Scooter workshops keep asking us for a way to get the rear wheel off the floor on models that have no main stand. I'd like us to make a single-sided rear paddock stand for them: one person, working alone, lifts the back of the scooter and then has both hands free. It must stay up by itself while they pull at the wheel. Fitting out a scooter the first time may take tools, but after that lifting and lowering shouldn't. Count on 3,000 a year. It's trade equipment at a middle price, so cost matters, but it can't feel flimsy.

The pick-up point is the lower shock-absorber lug on the scooter's left side. Its bolt is 8 mm on some models and 10 mm on others, and we must serve both out of the box. The bolt sits about 330 mm above the floor, and the scooter's middle plane is about 100 mm inboard of the lug's outer face. Tyres go up to 130/70-12. A typical rear end weighs 500 N and the heaviest 700 N. With people leaning on the scooter, the stand has to hold 1,000 N without bending. The tyre should end up at least 30 mm off the floor, and the scooter should stand upright, not leaning.

It'll live on smooth workshop floors that get wet and oily. People will carry it one-handed and put it in a car boot, so keep it under 6 kg with everything that belongs to it, and within 700 mm long, 550 mm wide and 450 mm high.

# The design

**What the lug asks for**

The load hangs 100 mm inboard of the lug, so whatever holds the lug from outside is twisted as well as pressed down. I use two cases: 1,000 N at rest, and the same 1,000 N while lifting, as a margin over the 700 N rear end. Positions count from the axle line, with "behind" towards the rear of the scooter.

**Getting the scooter up and keeping it there**

1. *A lever that goes past centre.* A jack beside the wheel would need a screw or ram, plus a wide foot reaching under the tyre. A bent-tube lever needs neither. Its head picks up the lug ahead of the axles, swings over them and comes to rest behind them. The scooter's weight then holds the rear corners on the floor, with no latch to forget. The socket's pin and the brake strap do have to be remembered.

2. *Wheels at the pivot.* From pick-up to rest the head travels 270 + 211 = 481 mm. On fixed feet the scooter would always have to roll that far. On wheels, the stand can roll under the scooter instead, though that takes a harder push.

3. *Head 397 mm from the axles, resting 211 mm behind them.* The head ends 375 mm above the floor, which lifts a 330 mm bolt by 45 mm. A 500 N rear end presses the corners down with 500 × 211/411 = 257 N. Resting only 100 mm behind would cut the hand force from 247 to about 179 N, but the corner force would fall to 122 N. The corners are all that stops the stand from rolling, so the model has the firmer hold. Its heavier lift stays open until the head is moved, as the check below explains.

4. *A closed loop as base and handle.* The legs are 370 mm apart and straddle the tyre. The rounded nose is the handle, with 39 mm of finger room beneath it at rest.

**Carrying an offset load in tube**

5. *Two tubes, joined in the near leg.* One continuous tube would be about 1.9 m long with seven bends, and its last bends would have to swing past the finished loop. I split it into a loop with four bends and an arm with three, all three in one plane. Every bend has a 50 mm radius.

6. *Arm: 32 x 2.5 mm, S235.* At the top of the upright the load acts 127.5 mm to the side and 111 mm forward, giving √(127.5² + 111²) = 169 Nm. Divided by a section modulus of 1,587 mm³ that is 106 MPa, plus 4 MPa of compression, against a 235 MPa yield. The loop is 32 x 2 mm.

7. *Spigot joint.* A 27.8 mm S355 spigot sits 55 mm deep in the leg and 54.5 mm in the arm, in 28 mm reamed bores. It is plug-welded into the leg, and an M8 cross screw clamps the arm. The arm stops 0.5 mm short of the leg, so the coated ends don't butt before the holes line up.

8. *A brace from upright to loop.* Without it, lifting 1,000 N sends at least 494 N × 0.415 m = 205 Nm through the spigot joint. With it I estimate 115 Nm, to be tested. The brace is 32 x 2.5 mm S355 tube with its ends pressed flat. Forked ends would straddle the lugs, but need more forming. Each flat tab is clamped on a 6 mm lug by an M8 bolt. At 25 Nm the clamp is about 15.6 kN, which holds 3.1 kN by friction at a coefficient of 0.2, against an estimated 1.2 kN in the brace.

**Meeting two shock bolts with one head**

9. *A stub that stays on the scooter.* A longer socket screw replaces the shock bolt and clamps an aluminium sleeve to the lug. The stand's socket slides over the sleeve and turns on it during the swing. Two sleeves, for M8 and M10, share one outside diameter, so the stand never changes.

10. *Fit.* The sleeve is 24.8 mm in a 25 mm bore, with 41 mm engaged at full diameter. Its tilt is at most 0.2/41, or 0.3°. Tapers on both pieces catch the sleeve from 2.6 mm aside. The sleeve ends 13 mm outside the socket. There a 5 mm pin with a spring ball, pushed through by hand before the lift, keeps the socket on.

11. *Two degrees of camber.* The socket rises 2° inboard, because I estimate that the frame flexes 1.3° under 1,000 N and the sleeve adds its 0.3°. By those figures, 0.4° of lean is left at 1,000 N and about 1° under a 500 N rear end.

**Rolling gear**

12. *Two skate wheels a side.* A single wheel beside the leg would twist it. A pair straddles the tube, with a turned bush between them welded to the outside of each front bend. The bush is 40 mm long, which leaves 4 mm between tube and wheel. The wheels are 76 x 24 mm, polyurethane on nylon, with 608 bearings.

**Making 3,000 a year**

- Loop and arm: CNC mandrel bending, then drilling and reaming in jigs. One bend radius means one set of bending dies, with a mandrel for each wall; holes stay clear of the bends.
- Cross tube: sawn, with both ends milled to fit the legs, and vented for welding.
- Brace: ends pressed flat, pierced and cropped.
- Spigot, socket and bushes: turned from weldable S355. The socket is reamed after welding.
- Lugs and end cap: laser-cut plate, so no press tools.
- Weldments: MIG in fixtures, then 80 µm black powder, with joint fits and clamped faces masked.
- Sleeves: turned from 7075-T6, cross-drilled for the pin and clear anodised.
- Bought: wheels, bearings, self-centring spacers, short-thread M8 x 100 axle bolts, saddle washers, retaining pins, brake straps and standard M8 and M10 fasteners.

**Putting it together**

1. Weld the spigot, cross tube, far bush, end cap and lower lug to the loop.
2. Weld the socket, near bush and upper lug to the arm.
3. Powder-coat both weldments and the brace.
4. Slide the arm on to the spigot; fit the saddle washers, screw and nut.
5. Bolt the brace to its lugs.
6. Press one bearing into each wheel, drop in the spacer, then press in the second bearing.
7. Bolt a pair of wheels to each bush.
8. On a flat floor, tighten joint and brace to 25 Nm and the axles to 10 Nm.
9. Slide in the M8 sleeve and its screw; pack the M10 set, the spare M8 screw, the retaining pin and the brake strap beside the stand.

**Check against the brief**

- One person, no tools: missed. No tools are needed, but one person can't yet lift every scooter safely alone. With a foot holding the wheels and the scooter free to roll back 481 mm, a typical one takes 500 × 270/546 = 247 N at the nose, while the other hand keeps it upright. The heaviest takes 346 N, which is too much for some users. If the wheels are left to roll with the scooter braked, I estimate about 710 N for that 700 N rear end, so the foot is essential. That puts toes under a falling leg, so fixed round rubber feet must replace the wheels, their grip on oil to be tested. With nothing left to roll, the head must rest 100 mm behind the axles after all, on a reworked arm: 179 × 700/500 = 251 N for the heaviest. The feet's size and mounting and the arm's new bends are still to be worked out.
- Stays up by itself: the weight holds it past centre. Resistance to pulling at the wheel is to be tested. On fixed feet and with the new head position, a forward pull of 500 × 100/375 = 133 N would bring a typical scooter back over centre and down, so a strap comes with the stand. It holds the front brake on while the scooter is up, and comes off before lowering. Only friction would keep the socket on the sleeve, so the pin through the sleeve's end does.
- 1,000 N without bending: the arm's upright has a margin of about two. A neck lengthened for the new head position raises the moment to √(127.5² + 222²) = 256 Nm and cuts the margin to 235/165 = 1.4. I estimate 280 MPa in the brace's upper tab while lifting 1,000 N, against 355 MPa; to be tested. The spigot joint's clamp only just holds the estimated 70 Nm of roll; beyond that the arm can slip by up to 0.8° either way from centre before its screw bears. Whether it needs a second screw must be worked out before release, as must the stress in the loop.
- 1,000 N on the M8 adapter: missed. At 30 Nm its collar starts to open from the lug at about 700 N. On the heaviest scooter with an 8 mm bolt, that leaves nothing for people leaning on it. A wider collar helps only on a lug face as wide, so the M8 sleeve needs a foot that bears on the swingarm below the lug. Where it can bear, and its hold at 1,000 N, must be checked on real scooters. With the M10 adapter, 1,000 N is to be tested.
- Both bolt sizes: not shown yet. There is an adapter for each, with screws that reach 29 or 34 mm (M8) and 54 mm (M10) past the collar; the screws' reach is to be tested on real lugs, and their lengths changed if it falls short.
- Tyre 30 mm up: met as drawn, 375 − 330 = 45 mm before the frame flexes. Of the 15 mm to spare, the estimated 1.3° takes 127.5 × tan 1.3° = 3 mm.
- Upright scooter: to be tested, since the camber rests on an estimated flex, to which the longer neck will add. The camber must be set anew for the reworked arm.
- 130/70-12 tyre: missed. I estimate only 6 mm to the brace, and a scooter with its axle 40 mm behind the bolt needs about 105 mm from lug to middle plane. In mid-swing, that scooter's tread may also touch the cross tube. The new head position rests the tyre 211 − 100 = 111 mm further ahead of the brace, a gap to be checked on the reworked arm. The cross tube must move towards the nose to clear the tread, how far is still to be worked out.
- Size: met as drawn, 600 x 469 x 390 mm against 700 x 550 x 450 mm; the rubber feet must keep within that.
- Mass: met as drawn, 5.5 kg against 6 kg with both adapters, the pin and the strap, but not shown for release. Some 111 mm more neck adds 0.2 kg, and the rubber feet and the M8 sleeve's foot are still to be weighed.
- Wet, oily floors: steel is coated or blackened except inside the tubes and at fits and clamped faces, and the bearings have only their shields. To be tested.
- Middle price: not costed; that needs quotes for 3,000 a year, with the changes included.
- Not flimsy: not shown; workshop users must try a prototype.

One more trade-off: past centre the scooter sinks 61 mm, so the user must hold the nose until it is down. The new head position cuts that to √(100² + 337²) − 337, about 15 mm.

The model below doesn't have the rubber feet, the reworked arm, the moved cross tube or the M8 sleeve's foot yet, and I hold its release for all four, and until the spigot joint and the loop's stress are worked out.

design.py (build123d, millimetres) builds the pieces and their assembly, and ends with product, the parts list, where each made piece names the folder of its shop programs. Its other words: bodies: what moves as one, the first standing still; joins: how the copies of a body hold; joints: a tree, each at 0 in the pose drawn; holds_by: the pair that keeps a setting, or hand, or load; stops: copies that meet at the end of a range; order: each copy with the way it comes from, and how far; show: about six seconds of the product at work; comes_out: pulls right out; beside: lies by the product; carries: the load of its use; yearly: how many are made in a year; spec: the ratings, loads, sizes and flows of such a product.

FILE: design.py
"""Single-sided rear paddock stand for scooters: a bent-tube lever on four skate wheels."""
from math import acos, asin, atan2, cos, degrees, hypot, pi, radians, sin, sqrt, tan

from build123d import *


# Frame. Its sizes count from the middle of the axle line: x along the legs, y across, z up.
TUBE_D, BEND_R = 32, 50
BASE_WALL, ARM_WALL, CROSS_WALL = 2, 2.5, 2
WIDTH = 370  # between the legs' centre lines
LEG_Z = -10.5
SEAM_X, CROSS_X, CORNER_X = 131, 155, 440
NOSE_X, NOSE_RISE = 555, 47  # the nose is the handle, and stands clear of the floor
TIP_ANGLE, TIP_L = 85, 3  # upturned tip of the far leg
CAP_T = 2
COPE_BACK = 6  # a coped end stops short of the other tube's axis, so that it has no feather edge
VENT_D = 4  # vents of cross tube and brace, underneath
SLOPE_ANGLE, UPRIGHT_ANGLE, NECK_ANGLE = 13, 88, 165  # the arm's straights, against the legs
SLOPE_L, UPRIGHT_L, NECK_L = 266, 164, 118  # corner to corner, but the slope from the end of the return bend

# Plug joint between base and arm
JOINT_BORE, JOINT_DEPTH = 28, 58  # both tubes are reamed, which takes out the seam bead and the wall's scatter
SPIGOT_D, SPIGOT_BORE = JOINT_BORE - 0.2, 20  # thick enough to bear the joint screw's clamp
SPIGOT_REACH = 55  # into each tube
PLUG_D, PLUGS_AT, PLUG_TURN = 10, (11, 46), -25  # plug welds, far apart, underneath and turned away from the cross tube
JOINT_AT, JOINT_HOLE = 28, 8.2  # a close hole limits the arm's roll on the spigot
SEAM_GAP = 0.5  # the arm stops short of the leg, so that the coated ends don't butt before the holes line up
SADDLE_D, SADDLE_T, BOLT_HOLE = 18, 1.6, 8.5

# Brace: frame tube with a tab at each end, clamped flat on a lug
BRACE_WALL = 2.5
LOWER_AIM, UPPER_AIM = 125, 104  # where it points at the base's slant and the arm's upright, from their corners
TAB_L, TAB_CROP = 20, 10  # flat and cropped so far behind the hole; the ends are pressed shut, not into forks
TAB_T, TAB_W, TAPER_L = 2 * BRACE_WALL, pi * (TUBE_D - BRACE_WALL) / 2 + BRACE_WALL, 1.2 * TUBE_D
VENT_AT = 65  # from the lower hole
LUG_T, LUG_FOOT, LUG_H = 6, 42, 19
EAR_R, BRACE_HOLE = 13, 9  # of tabs and lugs

# Head, and adapters for M8 and M10 shock bolts (ISO 4762)
SOCKET_D, SOCKET_BORE, SOCKET_L = 30, 25, 43
CAMBER = 2  # the socket rises inboard, so that the scooter stands upright once the frame has flexed under it
SLEEVE_D, SLEEVE_L, COLLAR_D, COLLAR_L = 24.8, 62, 29, 6
TIP_TAPER, MOUTH_TAPER = (1.5, 2.5), (1, 1.5)  # lead-ins of sleeve and socket: a side, and long
SLEEVE_HOLES = {8: (8.5, 13.5), 10: (10.5, 18)}  # hole, counterbore
SEAT_DEPTH = 26
PIN_D, PIN_L, PIN_HEAD_D, PIN_HEAD_L = 5, 30, 12, 4  # pushed through the sleeve by hand, to keep the socket on
PIN_HOLE, PIN_AT = 5.2, 56  # so far from the lug that the pin's head clears the socket
STRAP_L, STRAP_W, STRAP_T = 300, 20, 3  # holds the scooter's front brake on
MOUNT_Z = 330  # height of a scooter's lower shock bolt
EDGE = 0.5  # chamfer on turned edges

# Wheels, bought: inline skate 76 x 24, with seats for 608 bearings and a self-centring spacer
WHEEL_D, WHEEL_W = 76, 24
SIDEWALL_D, SIDEWALL_STEP, TREAD_TRIM = 54, 0.5, 0.2  # the crown is trimmed flat along the parting line
HUB_D, RIM_WALL, BOSS_BORE = 46, 2, 19
SPOKES, POCKET_R, POCKET_CORNER, SLOT_W, SLOT_FROM = 6, 8, 0.8, 2.4, 14.5
WEB_T = 2.5
BEARING_BORE, BEARING_D, BEARING_W, INNER_RING_D = 8, 22, 7, 12.5
SEAT_D = BEARING_D - 0.1  # a press fit in the nylon
SPACER_D, SPACER_L, AXLE_HOLE = 12, WHEEL_W - 2 * BEARING_W, 8.2  # as long as the hub's shoulder
FLANGE_D, FLANGE_T = BOSS_BORE - 0.6, 3  # keeps the spacer in line for the axle bolt
BUSH_D, BUSH_L = 18, 40
BUSH_WAIST, BUSH_STEP = 15, 1.5  # the waist cradles the bend; the steps touch the inner rings only

# Standard fasteners, class 10.9. Brace and joint are tightened to 25 Nm, on bare, dry faces; the axles to 10 Nm; the M8 adapter to 30 Nm.
CAP_HEADS = {8: (13, 6), 10: (16, 8)}  # ISO 4762: head, key
NUTS = {8: (13, 6.8, 9.2), 10: (16, 8.4, 11.4)}  # ISO 7040: across flats, hexagon, height
WASHERS = {8: (8.4, 16, 1.6), 10: (10.5, 20, 2)}  # ISO 7089: bore, outside, thickness
BRACE_BOLT_L, JOINT_SCREW_L = 25, 50
AXLE_BOLT_L, AXLE_THREAD_L = 100, 14  # a short thread, so that all four bearings sit on the plain shank
ADAPTER_SCREW_L, SPARE_M10_L, SPARE_M8_L = 65, 90, 70

TUBE_R, WHEEL_R = TUBE_D / 2, WHEEL_D / 2
ON_Z0 = (Align.CENTER, Align.CENTER, Align.MIN)
UNDER_Z0 = (Align.CENTER, Align.CENTER, Align.MAX)


def toward(angle):
    """A direction in the side view, rising from the legs by this angle."""
    return Vector(cos(radians(angle)), 0, sin(radians(angle)))


# Centre lines, corner by corner. Both front bends lie on the axle bushes.
BEND_X = sqrt((BEND_R + TUBE_R + BUSH_WAIST / 2) ** 2 - (BEND_R + LEG_Z) ** 2)
SEAM = Vector(SEAM_X, -WIDTH / 2, LEG_Z)
CORNER, NOSE = Vector(CORNER_X, -WIDTH / 2, LEG_Z), Vector(NOSE_X, 0, LEG_Z + NOSE_RISE)
TIP_LEAD = BEND_R * tan(radians(TIP_ANGLE / 2))
TIP_CORNER = Vector(BEND_X - TIP_LEAD, WIDTH / 2, LEG_Z)
TIP = TIP_CORNER + toward(180 - TIP_ANGLE) * (TIP_LEAD + TIP_L)
BASE_LINE = [p - SEAM for p in (SEAM, CORNER, NOSE, CORNER + (0, WIDTH, 0), TIP_CORNER, TIP)]
RETURN_LEAD = BEND_R / tan(radians(SLOPE_ANGLE / 2))
RETURN_CORNER = Vector(BEND_X - RETURN_LEAD, -WIDTH / 2, LEG_Z)
KNEE = RETURN_CORNER + toward(SLOPE_ANGLE) * (RETURN_LEAD + SLOPE_L)
SHOULDER = KNEE + toward(UPRIGHT_ANGLE) * UPRIGHT_L
HEAD = SHOULDER + toward(NECK_ANGLE) * NECK_L
ARM_LINE = [p - SEAM for p in (SEAM - (SEAM_GAP, 0, 0), RETURN_CORNER, KNEE, SHOULDER, HEAD - toward(NECK_ANGLE) * COPE_BACK)]
CROSS_L = WIDTH - 2 * COPE_BACK

# At rest the legs fall from the axles to the rear corners, which lie on the floor.
SLANT = (NOSE - CORNER).normalized()
REST_X = CORNER_X - BEND_R * tan(radians(SLANT.get_angle(Vector(1, 0, 0)) / 2))
TILT = degrees(atan2(WHEEL_R + LEG_Z - TUBE_R, REST_X))
STAND = Pos(0, 0, WHEEL_R) * Rot(0, TILT, 0)

# Each tab meets its lug in the middle plane of that lug's tube, so the two tabs are turned against each other.
UPRIGHT = toward(UPRIGHT_ANGLE)
FOOT, TOP = CORNER + SLANT * LOWER_AIM, KNEE + UPRIGHT * UPPER_AIM
BRACE_WAY = (TOP - FOOT).normalized()
LOWER_BOLT, UPPER_BOLT = (along.cross(BRACE_WAY).normalized() for along in (SLANT, UPRIGHT))
TWIST = LOWER_BOLT.get_signed_angle(UPPER_BOLT, BRACE_WAY)
BRACE_AXIS = Axis(FOOT + (LOWER_BOLT + UPPER_BOLT).normalized() * (TAB_T / 2 / cos(radians(TWIST / 2))), BRACE_WAY)


def lug_face(point, along, bolt):
    """The face between a lug and its tab, at their hole."""
    hole = Plane(point, z_dir=bolt.cross(along)).offset(TUBE_R + LUG_H).intersect(BRACE_AXIS)
    return Plane(hole - bolt * TAB_T / 2, x_dir=along, z_dir=bolt).location


LOWER_LUG, UPPER_LUG = lug_face(FOOT, SLANT, LOWER_BOLT), lug_face(TOP, -UPRIGHT, UPPER_BOLT)
BRACE_L = (UPPER_LUG.position - LOWER_LUG.position).dot(BRACE_WAY)  # hole to hole
HEAD_PLACE = Pos(HEAD) * Rot(90 + CAMBER, 0, 0)  # z points to the near side
PLUGS = [Rot(PLUG_TURN, 0, 0) * Pos(x, 0, -TUBE_R) for x in PLUGS_AT]


def bent_tube(corners, wall):
    with BuildPart() as tube:
        with BuildLine():
            FilletPolyline(*corners, radius=BEND_R)
        with BuildSketch(Plane(corners[0], z_dir=corners[1] - corners[0])):
            Circle(TUBE_R)
            Circle(TUBE_R - wall, mode=Mode.SUBTRACT)
        sweep()
    return tube.part


def make_base_loop():
    with BuildPart() as loop:
        add(bent_tube(BASE_LINE, BASE_WALL))
        with Locations(*PLUGS):
            Cylinder(PLUG_D / 2, TUBE_R, mode=Mode.SUBTRACT)
    return loop.part


def make_arm():
    with BuildPart() as arm:
        add(bent_tube(ARM_LINE, ARM_WALL))
        with Locations(Pos(-SEAM) * HEAD_PLACE):  # cope for the socket
            Hole(SOCKET_D / 2, TUBE_D)
        with BuildSketch(Plane.YZ):
            Circle(JOINT_BORE / 2)
        extrude(amount=-JOINT_DEPTH, mode=Mode.SUBTRACT)
        with Locations(Plane.XZ * Pos(-JOINT_AT, 0)):
            Hole(JOINT_HOLE / 2)
    return arm.part


def make_cross_tube():
    with BuildPart() as cross:
        with BuildSketch(Plane.YZ):
            Circle(TUBE_R)
            Circle(TUBE_R - CROSS_WALL, mode=Mode.SUBTRACT)
        extrude(amount=CROSS_L / 2, both=True)
        with GridLocations(WIDTH, 0, 2, 1):
            Cylinder(TUBE_R, 2 * TUBE_D, mode=Mode.SUBTRACT)
        with Locations(Plane.XZ.offset(TUBE_R)):
            Cylinder(VENT_D / 2, TUBE_R, mode=Mode.SUBTRACT)
    return cross.part


def ear_lean(width, depth):
    """The angle at which an ear's flanks run tangent into its crown."""
    return degrees(acos(EAR_R / hypot(depth, width / 2)) - atan2(depth, width / 2))


def ear(width, depth):
    """A round ear about its bolt hole, on a foot that lies so deep below it."""
    lean = ear_lean(width, depth)
    with BuildSketch() as outline:
        with BuildLine():
            foot = Line((-width / 2, -depth), (width / 2, -depth))
            crown = CenterArc((0, 0), EAR_R, lean, 180 - 2 * lean)
            Line(foot @ 1, crown @ 0)
            Line(crown @ 1, foot @ 0)
        make_face()
        Circle(BRACE_HOLE / 2, mode=Mode.SUBTRACT)
    return outline.sketch


def pinch(radius, width, height):
    """The run from round tube to flat, along z. The circle is in eight arcs, one for each side and corner of the flat."""
    arcs = [CenterArc((0, 0), radius, side + start, size) for side in range(0, 360, 90) for start, size in ((-1, 2), (1, 88))]
    flat = Pos(0, 0, TAPER_L) * RectangleRounded(width, height, min(EDGE, height / 3))
    return Solid.make_loft([Wire([arc.edge() for arc in arcs]), flat.wire()], ruled=True)


def make_brace():
    root, bore = BRACE_L / 2 - TAB_L, TUBE_R - BRACE_WALL
    outside, inside, tab = pinch(TUBE_R, TAB_W, TAB_T), pinch(bore, TAB_W - TAB_T, 0.3), ear(TAB_W, TAB_CROP)
    with BuildPart() as end:
        with Locations(Plane.YZ.offset(root - TAPER_L)):
            add(outside)
            add(inside, mode=Mode.SUBTRACT)
        with BuildSketch(Plane((BRACE_L / 2, 0, 0), x_dir=(0, -1, 0))):
            add(tab)
            with Locations((0, -TAB_L)):
                Rectangle(TAB_W, TAB_L - TAB_CROP, align=(Align.CENTER, Align.MIN))
        extrude(amount=TAB_T / 2, both=True)
    with BuildPart() as brace:
        with BuildSketch(Plane.YZ):
            Circle(TUBE_R)
            Circle(bore, mode=Mode.SUBTRACT)
        extrude(amount=root - TAPER_L, both=True)
        with Locations(Rot(0, 0, 180), Rot(TWIST, 0, 0)):
            add(end.part)
        with Locations((VENT_AT - BRACE_L / 2, 0, -TUBE_R)):
            Hole(VENT_D / 2, TUBE_R)
    return brace.part


def make_lug():
    with BuildPart() as lug:
        extrude(ear(LUG_FOOT, LUG_H), amount=LUG_T, dir=(0, 0, -1))
    return lug.part


def make_end_cap():
    with BuildPart() as cap:
        Cylinder(TUBE_R, CAP_T, align=ON_Z0)
    return cap.part


def make_spigot():
    with BuildPart() as spigot:
        Cylinder(SPIGOT_D / 2, 2 * SPIGOT_REACH)
        chamfer(spigot.edges().filter_by(GeomType.CIRCLE), 2 * EDGE)
        Hole(SPIGOT_BORE / 2)
        with Locations(Plane.XZ * Pos(0, JOINT_AT)):
            Hole(JOINT_HOLE / 2)
    return spigot.part


def make_socket():
    with BuildPart() as socket:
        Cylinder(SOCKET_D / 2, SOCKET_L)
        Hole(SOCKET_BORE / 2)
        bores, rims = socket.edges().filter_by(GeomType.CIRCLE).group_by(SortBy.RADIUS)
        chamfer([*rims, bores.sort_by(Axis.Z)[-1]], EDGE)
        with Locations((0, 0, -SOCKET_L / 2)):
            Cone(SOCKET_BORE / 2 + MOUTH_TAPER[0], SOCKET_BORE / 2, MOUTH_TAPER[1], align=ON_Z0, mode=Mode.SUBTRACT)
    return socket.part


def make_axle_bush():
    with BuildPart() as bush:
        with BuildSketch(Plane.XZ):
            Rectangle(BUSH_D / 2, BUSH_L - 2 * BUSH_STEP, align=(Align.MIN, Align.CENTER))
            Rectangle(SPACER_D / 2, BUSH_L, align=(Align.MIN, Align.CENTER))
            with Locations((BUSH_WAIST / 2 + TUBE_R, 0)):
                Circle(TUBE_R, mode=Mode.SUBTRACT)
        revolve()
        Hole(BOLT_HOLE / 2)
    return bush.part


def make_sleeve(size):
    hole, counterbore = SLEEVE_HOLES[size]
    with BuildPart() as sleeve:
        Cylinder(COLLAR_D / 2, COLLAR_L, align=ON_Z0)
        chamfer(sleeve.edges().filter_by(GeomType.CIRCLE), EDGE)
        Cylinder(SLEEVE_D / 2, SLEEVE_L - TIP_TAPER[1], align=ON_Z0)
        with Locations((0, 0, SLEEVE_L)):
            Cone(SLEEVE_D / 2, SLEEVE_D / 2 - TIP_TAPER[0], TIP_TAPER[1], align=UNDER_Z0)
            CounterBoreHole(hole / 2, counterbore / 2, SEAT_DEPTH)
        with Locations(Plane.XZ * Pos(0, PIN_AT)):
            Hole(PIN_HOLE / 2)
    return sleeve.part


def make_retaining_pin():
    with BuildPart() as pin:
        Cylinder(PIN_HEAD_D / 2, PIN_HEAD_L, align=ON_Z0)
        Cylinder(PIN_D / 2, PIN_L, align=UNDER_Z0)
        chamfer(pin.edges().sort_by(Axis.Z)[0], 0.6)
        with Locations((0.8 - PIN_D / 2, 0, 2.5 - PIN_L)):  # spring ball
            Sphere(1.5)
    return pin.part


def make_brake_strap():
    """Closed to a ring, as packed; the buckle is not drawn."""
    with BuildPart() as strap:
        Cylinder((STRAP_L / pi + STRAP_T) / 2, STRAP_W, align=ON_Z0)
        Hole((STRAP_L / pi - STRAP_T) / 2)
    return strap.part


def make_spacer():
    with BuildPart() as spacer:
        Cylinder(SPACER_D / 2, SPACER_L)
        Cylinder(FLANGE_D / 2, FLANGE_T)
        Hole(AXLE_HOLE / 2)
    return spacer.part


def make_hub():
    inside = HUB_D / 2 - RIM_WALL
    with BuildPart() as hub:
        Cylinder(HUB_D / 2, WHEEL_W / 2, align=ON_Z0)
        with BuildSketch(Plane.XY.offset(WEB_T / 2)) as pockets:  # between the spokes, and a slot in each
            with PolarLocations(inside, SPOKES):
                Circle(POCKET_R)
            Circle(inside, mode=Mode.INTERSECT)
            fillet(pockets.vertices(), POCKET_CORNER)
            with PolarLocations((inside + SLOT_FROM) / 2, SPOKES, start_angle=180 / SPOKES):
                SlotOverall(inside - SLOT_FROM, SLOT_W)
        extrude(amount=WHEEL_W / 2, mode=Mode.SUBTRACT)
        with Locations((0, 0, WHEEL_W / 2)):
            CounterBoreHole(BOSS_BORE / 2, SEAT_D / 2, BEARING_W)
            CounterSinkHole(SEAT_D / 2, SEAT_D / 2 + EDGE, EDGE, counter_sink_angle=90)
        mirror(about=Plane.XY)
    return hub.part


def make_tyre():
    """Flat sidewalls, a small step, and an elliptical tread."""
    with BuildPart() as tyre:
        with BuildSketch(Plane.XZ):
            with Locations((SIDEWALL_D / 2, 0)):
                Ellipse(WHEEL_R + TREAD_TRIM - SIDEWALL_D / 2, WHEEL_W / 2 - SIDEWALL_STEP)
            Rectangle(SIDEWALL_D / 2, WHEEL_W, align=(Align.MIN, Align.CENTER))
            Rectangle(WHEEL_D, WHEEL_W, mode=Mode.INTERSECT)
        revolve()
        Hole(HUB_D / 2)
    return tyre.part


def make_inner_ring():
    with BuildPart() as ring:
        Cylinder(INNER_RING_D / 2, BEARING_W, align=ON_Z0)
        Hole(BEARING_BORE / 2)
    return ring.part


def make_outer_ring():
    with BuildPart() as ring:
        Cylinder(BEARING_D / 2, BEARING_W, align=ON_Z0)
        Hole(BOSS_BORE / 2)
        with Locations((0, 0, BEARING_W / 2)):
            Cylinder(BOSS_BORE / 2, BEARING_W - 0.6)  # shields
        Hole(INNER_RING_D / 2 + 0.1)
    return ring.part


def hexagon(across, height):
    with BuildPart() as prism:
        Cylinder(across / sqrt(3), height, align=ON_Z0)
        chamfer(prism.edges().filter_by(GeomType.CIRCLE), across * 0.07)
        with BuildSketch():
            RegularPolygon(across / 2, 6, major_radius=False)
        extrude(amount=height, mode=Mode.INTERSECT)
    return prism.part


def make_hex_bolt(length):  # M8, head to ISO 4017
    with BuildPart() as bolt:
        add(hexagon(13, 5.3))
        Cylinder(4, length, align=UNDER_Z0)
        chamfer(bolt.edges().sort_by(Axis.Z)[0], 0.6)
    return bolt.part


def make_cap_screw(size, length):
    head, key = CAP_HEADS[size]
    with BuildPart() as screw:
        Cylinder(head / 2, size, align=ON_Z0)
        Cylinder(size / 2, length, align=UNDER_Z0)
        ends = screw.edges().filter_by(GeomType.CIRCLE).sort_by(Axis.Z)
        chamfer([ends[0], ends[-1]], 0.6)
        with BuildSketch(Plane.XY.offset(size)):
            RegularPolygon(key / 2, 6, major_radius=False)
        extrude(amount=-0.55 * size, mode=Mode.SUBTRACT)
    return screw.part


def make_button_screw(length):  # ISO 7380 M8
    with BuildPart() as screw:
        with BuildSketch(Plane.XZ):
            with BuildLine():
                Polyline((2.9, 4.4), (0, 4.4), (0, -length), (4, -length), (4, 0), (7, 0), (7, 0.7))
                RadiusArc((7, 0.7), (2.9, 4.4), -8)
            make_face()
        revolve()
        with BuildSketch(Plane.XY.offset(4.4)):
            RegularPolygon(2.45, 6, major_radius=False)
        extrude(amount=-2.6, mode=Mode.SUBTRACT)
    return screw.part


def make_lock_nut(size):
    across, body, height = NUTS[size]
    with BuildPart() as nut:
        add(hexagon(across, body))
        with Locations((0, 0, body)):
            Cone(0.47 * across, 0.4 * across, height - body, align=ON_Z0)
        Hole(size / 2)
    return nut.part


def make_washer(size):
    bore, outside, thickness = WASHERS[size]
    with BuildPart() as washer:
        Cylinder(outside / 2, thickness, align=ON_Z0)
        Hole(bore / 2)
    return washer.part


def make_saddle_washer():
    """Its origin lies on the tube's axis, which runs along x."""
    with BuildPart() as washer:
        Cylinder(SADDLE_D / 2, TUBE_R + SADDLE_T, align=ON_Z0)
        Cylinder(TUBE_R, TUBE_D, rotation=(0, 90, 0), mode=Mode.SUBTRACT)
        Hole(BOLT_HOLE / 2)
    return washer.part


def lying(x, y, heading, first, second, span):
    """A round thing on the floor, z along its heading: it rests on radius first at its origin, and on radius second a span further on."""
    dip = atan2(first - second, span)
    return Pos(x, y, first * cos(dip)) * Rot(0, 0, heading) * Rot(0, 90 + degrees(dip), 0) * Rot(0, 0, 90)


# Places. OUTWARD turns a piece's z to the near side, INWARD to the far side.
OUTWARD, INWARD = Rot(90, 0, 0), Rot(-90, 0, 0)
WHEEL_OFFSET, STACK = (BUSH_L + WHEEL_W) / 2, BUSH_L / 2 + WHEEL_W
AXLES = [Pos(0, -WIDTH / 2, WHEEL_R) * OUTWARD, Pos(0, WIDTH / 2, WHEEL_R) * INWARD]
WHEELS = [Pos(0, y + dy, WHEEL_R) * OUTWARD * Rot(0, 0, 40) for y in (-WIDTH / 2, WIDTH / 2) for dy in (-WHEEL_OFFSET, WHEEL_OFFSET)]
BEARINGS = [wheel * Pos(0, 0, z) for wheel in WHEELS for z in (SPACER_L / 2, -WHEEL_W / 2)]
JOINT = STAND * Pos(SEAM - (JOINT_AT, 0, 0))
LUGS = [STAND * LOWER_LUG, STAND * UPPER_LUG]
BRACE = STAND * Plane(LOWER_LUG.position + LOWER_BOLT * TAB_T / 2 + BRACE_WAY * BRACE_L / 2, x_dir=BRACE_WAY, z_dir=LOWER_BOLT).location
SOCKET = STAND * HEAD_PLACE
SLEEVE = SOCKET * Pos(0, 0, -SOCKET_L / 2 - COLLAR_L)
SPARE_SLEEVE = lying(254, -268, 203, COLLAR_D / 2, SLEEVE_D / 2, SLEEVE_L - COLLAR_L)
SPARE_M10 = lying(251, -330, 47, WASHERS[10][1] / 2, NUTS[10][0] / 2, SPARE_M10_L - 6) * Rot(180, 0, 0)
SPARE_M8 = lying(277, -352, 60, CAP_HEADS[8][0] / 2, 4, SPARE_M8_L) * Rot(180, 0, 0)

PIN_PLACE = lying(340, -330, 60, PIN_HEAD_D / 2, PIN_D / 2, PIN_L) * Rot(180, 0, 0)
STRAP_PLACE = Pos(130, -300, 0)

if __name__ == "__main__":
    hub, tyre, nut = make_hub(), make_tyre(), make_lock_nut(8)
    assembly = Compound(children=[
        STAND * Pos(SEAM) * make_base_loop(),  # Base loop-1
        STAND * Pos(CROSS_X, 0, LEG_Z) * Plane.YZ.location * make_cross_tube(),  # Cross tube-1
        STAND * Pos(SEAM) * Rot(0, -90, 0) * make_spigot(),  # Spigot-1
        STAND * Plane(TIP, z_dir=TIP - TIP_CORNER).location * make_end_cap(),  # End cap-1
        STAND * Pos(SEAM) * make_arm(),  # Arm-1
        SOCKET * make_socket(),  # Socket-1
        *[axle * make_axle_bush() for axle in AXLES],  # Axle bush
        *[lug * make_lug() for lug in LUGS],  # Lug
        BRACE * make_brace(),  # Brace-1
        *[lug * Pos(0, 0, TAB_T) * make_washer(8) for lug in LUGS],  # Brace washer
        *[lug * Pos(0, 0, TAB_T + WASHERS[8][2]) * make_hex_bolt(BRACE_BOLT_L) for lug in LUGS],  # Brace bolt
        *[lug * Rot(180, 0, 0) * Pos(0, 0, LUG_T) * nut for lug in LUGS],  # Brace nut
        *[JOINT * side * make_saddle_washer() for side in (OUTWARD, INWARD)],  # Saddle washer
        JOINT * OUTWARD * Pos(0, 0, TUBE_R + SADDLE_T) * make_button_screw(JOINT_SCREW_L),  # Joint screw-1
        JOINT * INWARD * Pos(0, 0, TUBE_R + SADDLE_T) * nut,  # Joint nut-1
        *[wheel * hub for wheel in WHEELS],  # Hub
        *[wheel * tyre for wheel in WHEELS],  # Tyre
        *[wheel * make_spacer() for wheel in WHEELS],  # Spacer
        *[place * make_inner_ring() for place in BEARINGS],  # Bearing inner
        *[place * make_outer_ring() for place in BEARINGS],  # Bearing outer
        *[axle * Pos(0, 0, STACK) * make_hex_bolt(AXLE_BOLT_L) for axle in AXLES],  # Axle bolt
        *[axle * Rot(180, 0, 0) * Pos(0, 0, STACK) * nut for axle in AXLES],  # Axle nut
        SLEEVE * make_sleeve(8),  # Sleeve M8-1
        SLEEVE * Pos(0, 0, SLEEVE_L - SEAT_DEPTH) * make_cap_screw(8, ADAPTER_SCREW_L),  # Adapter screw-1
        SPARE_SLEEVE * Pos(0, 0, EDGE - COLLAR_L) * make_sleeve(10),  # Sleeve M10-1
        SPARE_M10 * Pos(0, 0, WASHERS[10][2]) * make_cap_screw(10, SPARE_M10_L),  # Spare screw M10-1
        SPARE_M10 * make_washer(10),  # Spare washer-1
        SPARE_M10 * Rot(180, 0, 0) * Pos(0, 0, SPARE_M10_L - WASHERS[10][2] - NUTS[10][2]) * make_lock_nut(10),  # Spare nut-1
        SPARE_M8 * make_cap_screw(8, SPARE_M8_L),  # Spare screw M8-1
        PIN_PLACE * make_retaining_pin(),  # Retaining pin-1
        STRAP_PLACE * make_brake_strap(),  # Brake strap-1
    ])

MILD, STRONG, BLACK = "mild steel S235", "structural steel S355", "blackened steel"
FRAME_PIECES = {**dict.fromkeys(["Base loop", "Arm", "Cross tube", "End cap"], MILD),
                **dict.fromkeys(["Spigot", "Socket", "Axle bush", "Lug", "Brace"], STRONG)}
SKATE_WHEEL = f"inline skate wheel {WHEEL_D} x {WHEEL_W}, cast polyurethane 85A on a nylon hub"
BOLTS = {"Brace bolt": f"ISO4017 M8x{BRACE_BOLT_L}", "Brace washer": "ISO7089 M8", "Joint screw": f"ISO7380 M8x{JOINT_SCREW_L}",
         **dict.fromkeys(["Brace nut", "Joint nut", "Axle nut"], "ISO7040 M8"),
         "Adapter screw": f"ISO4762 M8x{ADAPTER_SCREW_L}", "Spare screw M8": f"ISO4762 M8x{SPARE_M8_L}",
         "Spare screw M10": f"ISO4762 M10x{SPARE_M10_L}", "Spare washer": "ISO7089 M10", "Spare nut": "ISO7040 M10"}
FRAME_COPIES = {**dict.fromkeys([*FRAME_PIECES, "Joint screw", "Joint nut"], 1), "Spacer": 4, "Bearing inner": 8,
                **dict.fromkeys(["Axle bush", "Lug", "Brace washer", "Brace bolt", "Brace nut", "Saddle washer", "Axle bolt", "Axle nut"], 2)}
# A scooter's rear end weighs about half of the load that the stand holds; lifting takes half of that weight at the nose.
RATED, OVERHANG = 1000, 100  # newtons, in the scooter's middle plane, so far inboard of the collar
# The frame's swing from rest to where the socket is level with the shock bolt
PICK_UP = degrees(atan2(HEAD.Z, HEAD.X) + asin((MOUNT_Z - WHEEL_R) / hypot(HEAD.X, HEAD.Z))) - TILT - 180
NEAR, FAR, FOUR = (0, -1, 0), (0, 1, 0), (1, 2, 3, 4)


def way(x, y, z):
    """A direction of the frame, as the stand rests."""
    return Vector(x, y, z).rotate(Axis.Y, TILT)


def put(what, source, travel):
    return {"put": what.split(", "), "from": source, "travel": travel}


def axis_of(place, sign=1):
    return Plane(place).z_dir * sign


def swing(angle):
    """The frame swings about the axles, while the wheels stay on the floor and the sleeve keeps its angle."""
    return {"lift": angle, "sleeve.turn": -angle, **{f"wheel {n}": -angle for n in FOUR[1:]}}


def wheel_group(n):
    return {"group": f"wheel {n}", "steps": [
        {"put": [f"Hub-{n}", f"Tyre-{n}"]},
        put(f"Bearing outer-{2 * n - 1}, Bearing inner-{2 * n - 1}", NEAR, 15), put(f"Spacer-{n}", FAR, 25),
        put(f"Bearing outer-{2 * n}, Bearing inner-{2 * n}", FAR, 15)]}


product = {
    "name": "Single-sided scooter paddock stand",
    "yearly": 3000,
    "pieces": {
        **{name: {"folder": name.lower().replace(" ", "_"), "material": steel, "finish": "gloss black paint"} for name, steel in FRAME_PIECES.items()},
        "Hub": {"bought": SKATE_WHEEL, "material": "PA6-GF30", "finish": "black plastic", "grams": 22},
        "Tyre": {"bought": SKATE_WHEEL, "material": "TPU", "finish": "#eeeee6 plastic", "grams": 63},
        "Spacer": {"bought": "self-centring skate bearing spacer 8 x 10", "material": "aluminium 6061-T6", "finish": "aluminium", "grams": 3},
        "Axle bolt": {"bought": f"short-thread axle bolt M8x{AXLE_BOLT_L}, hexagon head", "material": "bolt steel 23MnB4", "finish": BLACK, "grams": 45,
                      "threads": [{"male": True, "d": 8, "pitch": 1.25, "from": [0, 0, AXLE_THREAD_L - AXLE_BOLT_L], "to": [0, 0, -AXLE_BOLT_L]}]},
        "Sleeve M8": {"folder": "sleeve_m8", "material": "aluminium 7075-T6", "finish": "aluminium"},
        "Sleeve M10": {"folder": "sleeve_m10", "material": "aluminium 7075-T6", "finish": "aluminium"},
        "Bearing inner": {"bought": "BEARING 608"},
        "Bearing outer": {"bought": "BEARING 608"},
        "Saddle washer": {"bought": "saddle washer M8 for 32 mm tube", "material": MILD, "finish": BLACK, "grams": 4},
        "Retaining pin": {"bought": f"detent pin {PIN_D} x {PIN_L} with spring ball", "material": MILD, "finish": BLACK, "grams": 8},
        "Brake strap": {"bought": f"polyurethane stretch strap {STRAP_W} x {STRAP_L} with buckle", "material": "TPU", "finish": "black plastic", "grams": 21},
        **{name: {"bought": standard, "finish": BLACK} for name, standard in BOLTS.items()},
    },
    "bodies": {
        **{f"wheel {n}": [f"Hub-{n}", f"Tyre-{n}", f"Bearing outer-{2 * n - 1}", f"Bearing outer-{2 * n}"] for n in FOUR},
        "frame": [f"{name}-{k + 1}" for name, count in FRAME_COPIES.items() for k in range(count)],
        "sleeve": ["Sleeve M8-1"],
        "screw": ["Adapter screw-1"],
    },
    "joins": [  # MIG fillets, and two plug welds for the spigot; the beads are not drawn
        *[[name, "Base loop-1", "weld"] for name in ("Cross tube-1", "Spigot-1", "End cap-1", "Axle bush-2", "Lug-1")],
        *[[name, "Arm-1", "weld"] for name in ("Socket-1", "Axle bush-1", "Lug-2")],
        *[[f"Bearing outer-{k}", f"Hub-{n}", "press"] for n in FOUR for k in (2 * n - 1, 2 * n)],
    ],
    "joints": [
        # The frame turns in the wheels' bearings: nose up to pick the scooter up, then past centre until its corners meet the floor,
        # where the scooter's weight holds it. Empty, it tips on until the head meets the floor.
        {"name": "lift", "type": "hinge", "on": "wheel 1", "moves": "frame", "at": WHEELS[0].position, "axis": FAR, "range": [-124, 0], "holds_by": "hand"},
        *[{"name": f"wheel {n}", "type": "hinge", "on": "frame", "moves": f"wheel {n}", "at": WHEELS[n - 1].position, "axis": FAR} for n in FOUR[1:]],
        # The socket is greased, and the retaining pin, drawn as packed, keeps it on. In use the sleeve stays on the scooter and the stand slides
        {"name": "sleeve", "type": "turn-slide", "on": "frame", "moves": "sleeve", "at": SOCKET.position, "axis": axis_of(SOCKET, -1), "range": [0, 70], "comes_out": True},
        {"name": "screw", "type": "slide", "on": "sleeve", "moves": "screw", "at": SOCKET.position, "axis": axis_of(SOCKET), "range": [0, 95], "comes_out": True},
    ],
    "stops": [{"joint": "sleeve.slide", "at": 0, "between": ["Sleeve M8-1", "Socket-1"]},
              {"joint": "screw", "at": 0, "between": ["Adapter screw-1", "Sleeve M8-1"]}],
    "beside": ["Sleeve M10-1", "Spare screw M10-1", "Spare washer-1", "Spare nut-1", "Spare screw M8-1", "Retaining pin-1", "Brake strap-1"],
    "carries": [{"on": ["Socket-1"], "newtons": RATED}],  # the load comes through the sleeve, which the scooter keeps from turning
    "spec": {"size": [600, None, 390], "grams": 5500, "loads": [{"on": "Sleeve M8-1", "newtons": RATED, "way": [0, 0, -1], "at": SLEEVE.position + (0, OVERHANG, 0)}]},
    "order": [  # each frame's pieces are all set in their fixture, then welded, then powder-coated
        {"put": ["Base loop-1"]},
        {"put": ["Cross tube-1"], "path": [way(-55, 0, 0), way(0, -30, 0), way(0, 0, 60)]},
        put("Spigot-1", way(-1, 0, 0), SPIGOT_REACH + 10), put("End cap-1", (0, 0, 1), 20), put("Axle bush-2", (-1, 0, -0.6), 20),
        put("Lug-1", Plane(LUGS[0]).y_dir, 30),
        {"group": "arm", "steps": [
            {"put": ["Arm-1"]}, put("Socket-1", way(*toward(NECK_ANGLE)), 30), put("Axle bush-1", (-1, 0, -0.6), 20),
            put("Lug-2", Plane(LUGS[1]).y_dir, 30)]},
        put("@arm", way(-1, 0, 0), SPIGOT_REACH + 10),
        put("Saddle washer-1", NEAR, 20), put("Saddle washer-2", FAR, 20), put("Joint screw-1", NEAR, 60), put("Joint nut-1", FAR, 20),
        put("Brace-1", axis_of(BRACE), 60),
        *[put(f"Brace {name}-{n}", axis_of(LUGS[n - 1], side), 35) for n in (1, 2) for name, side in (("washer", 1), ("bolt", 1), ("nut", -1))],
        *[wheel_group(n) for n in FOUR],
        *[put(f"@wheel {n}", NEAR if n % 2 else FAR, 30) for n in FOUR],
        put("Axle bolt-1", NEAR, 110), put("Axle nut-1", FAR, 20), put("Axle bolt-2", FAR, 110), put("Axle nut-2", NEAR, 20),
        put("Sleeve M8-1", axis_of(SOCKET, -1), 70), put("Adapter screw-1", axis_of(SOCKET), 97),
        {"group": "spare", "steps": [  # as packed; on the scooter the washer goes under the nut
            {"put": ["Spare screw M10-1"]}, put("Spare washer-1", axis_of(SPARE_M10, -1), 95), put("Spare nut-1", axis_of(SPARE_M10, -1), 20)]},
        put("@spare", (0, 0, 1), 30), put("Sleeve M10-1, Spare screw M8-1, Retaining pin-1, Brake strap-1", (0, 0, 1), 40),
    ],
    "show": [{"move": {"sleeve.slide": 65}, "seconds": 0.8}, {"move": swing(PICK_UP), "seconds": 1.7}, {"move": {"sleeve.slide": 0}, "seconds": 1},
             {"move": swing(0), "seconds": 2.5}],
}
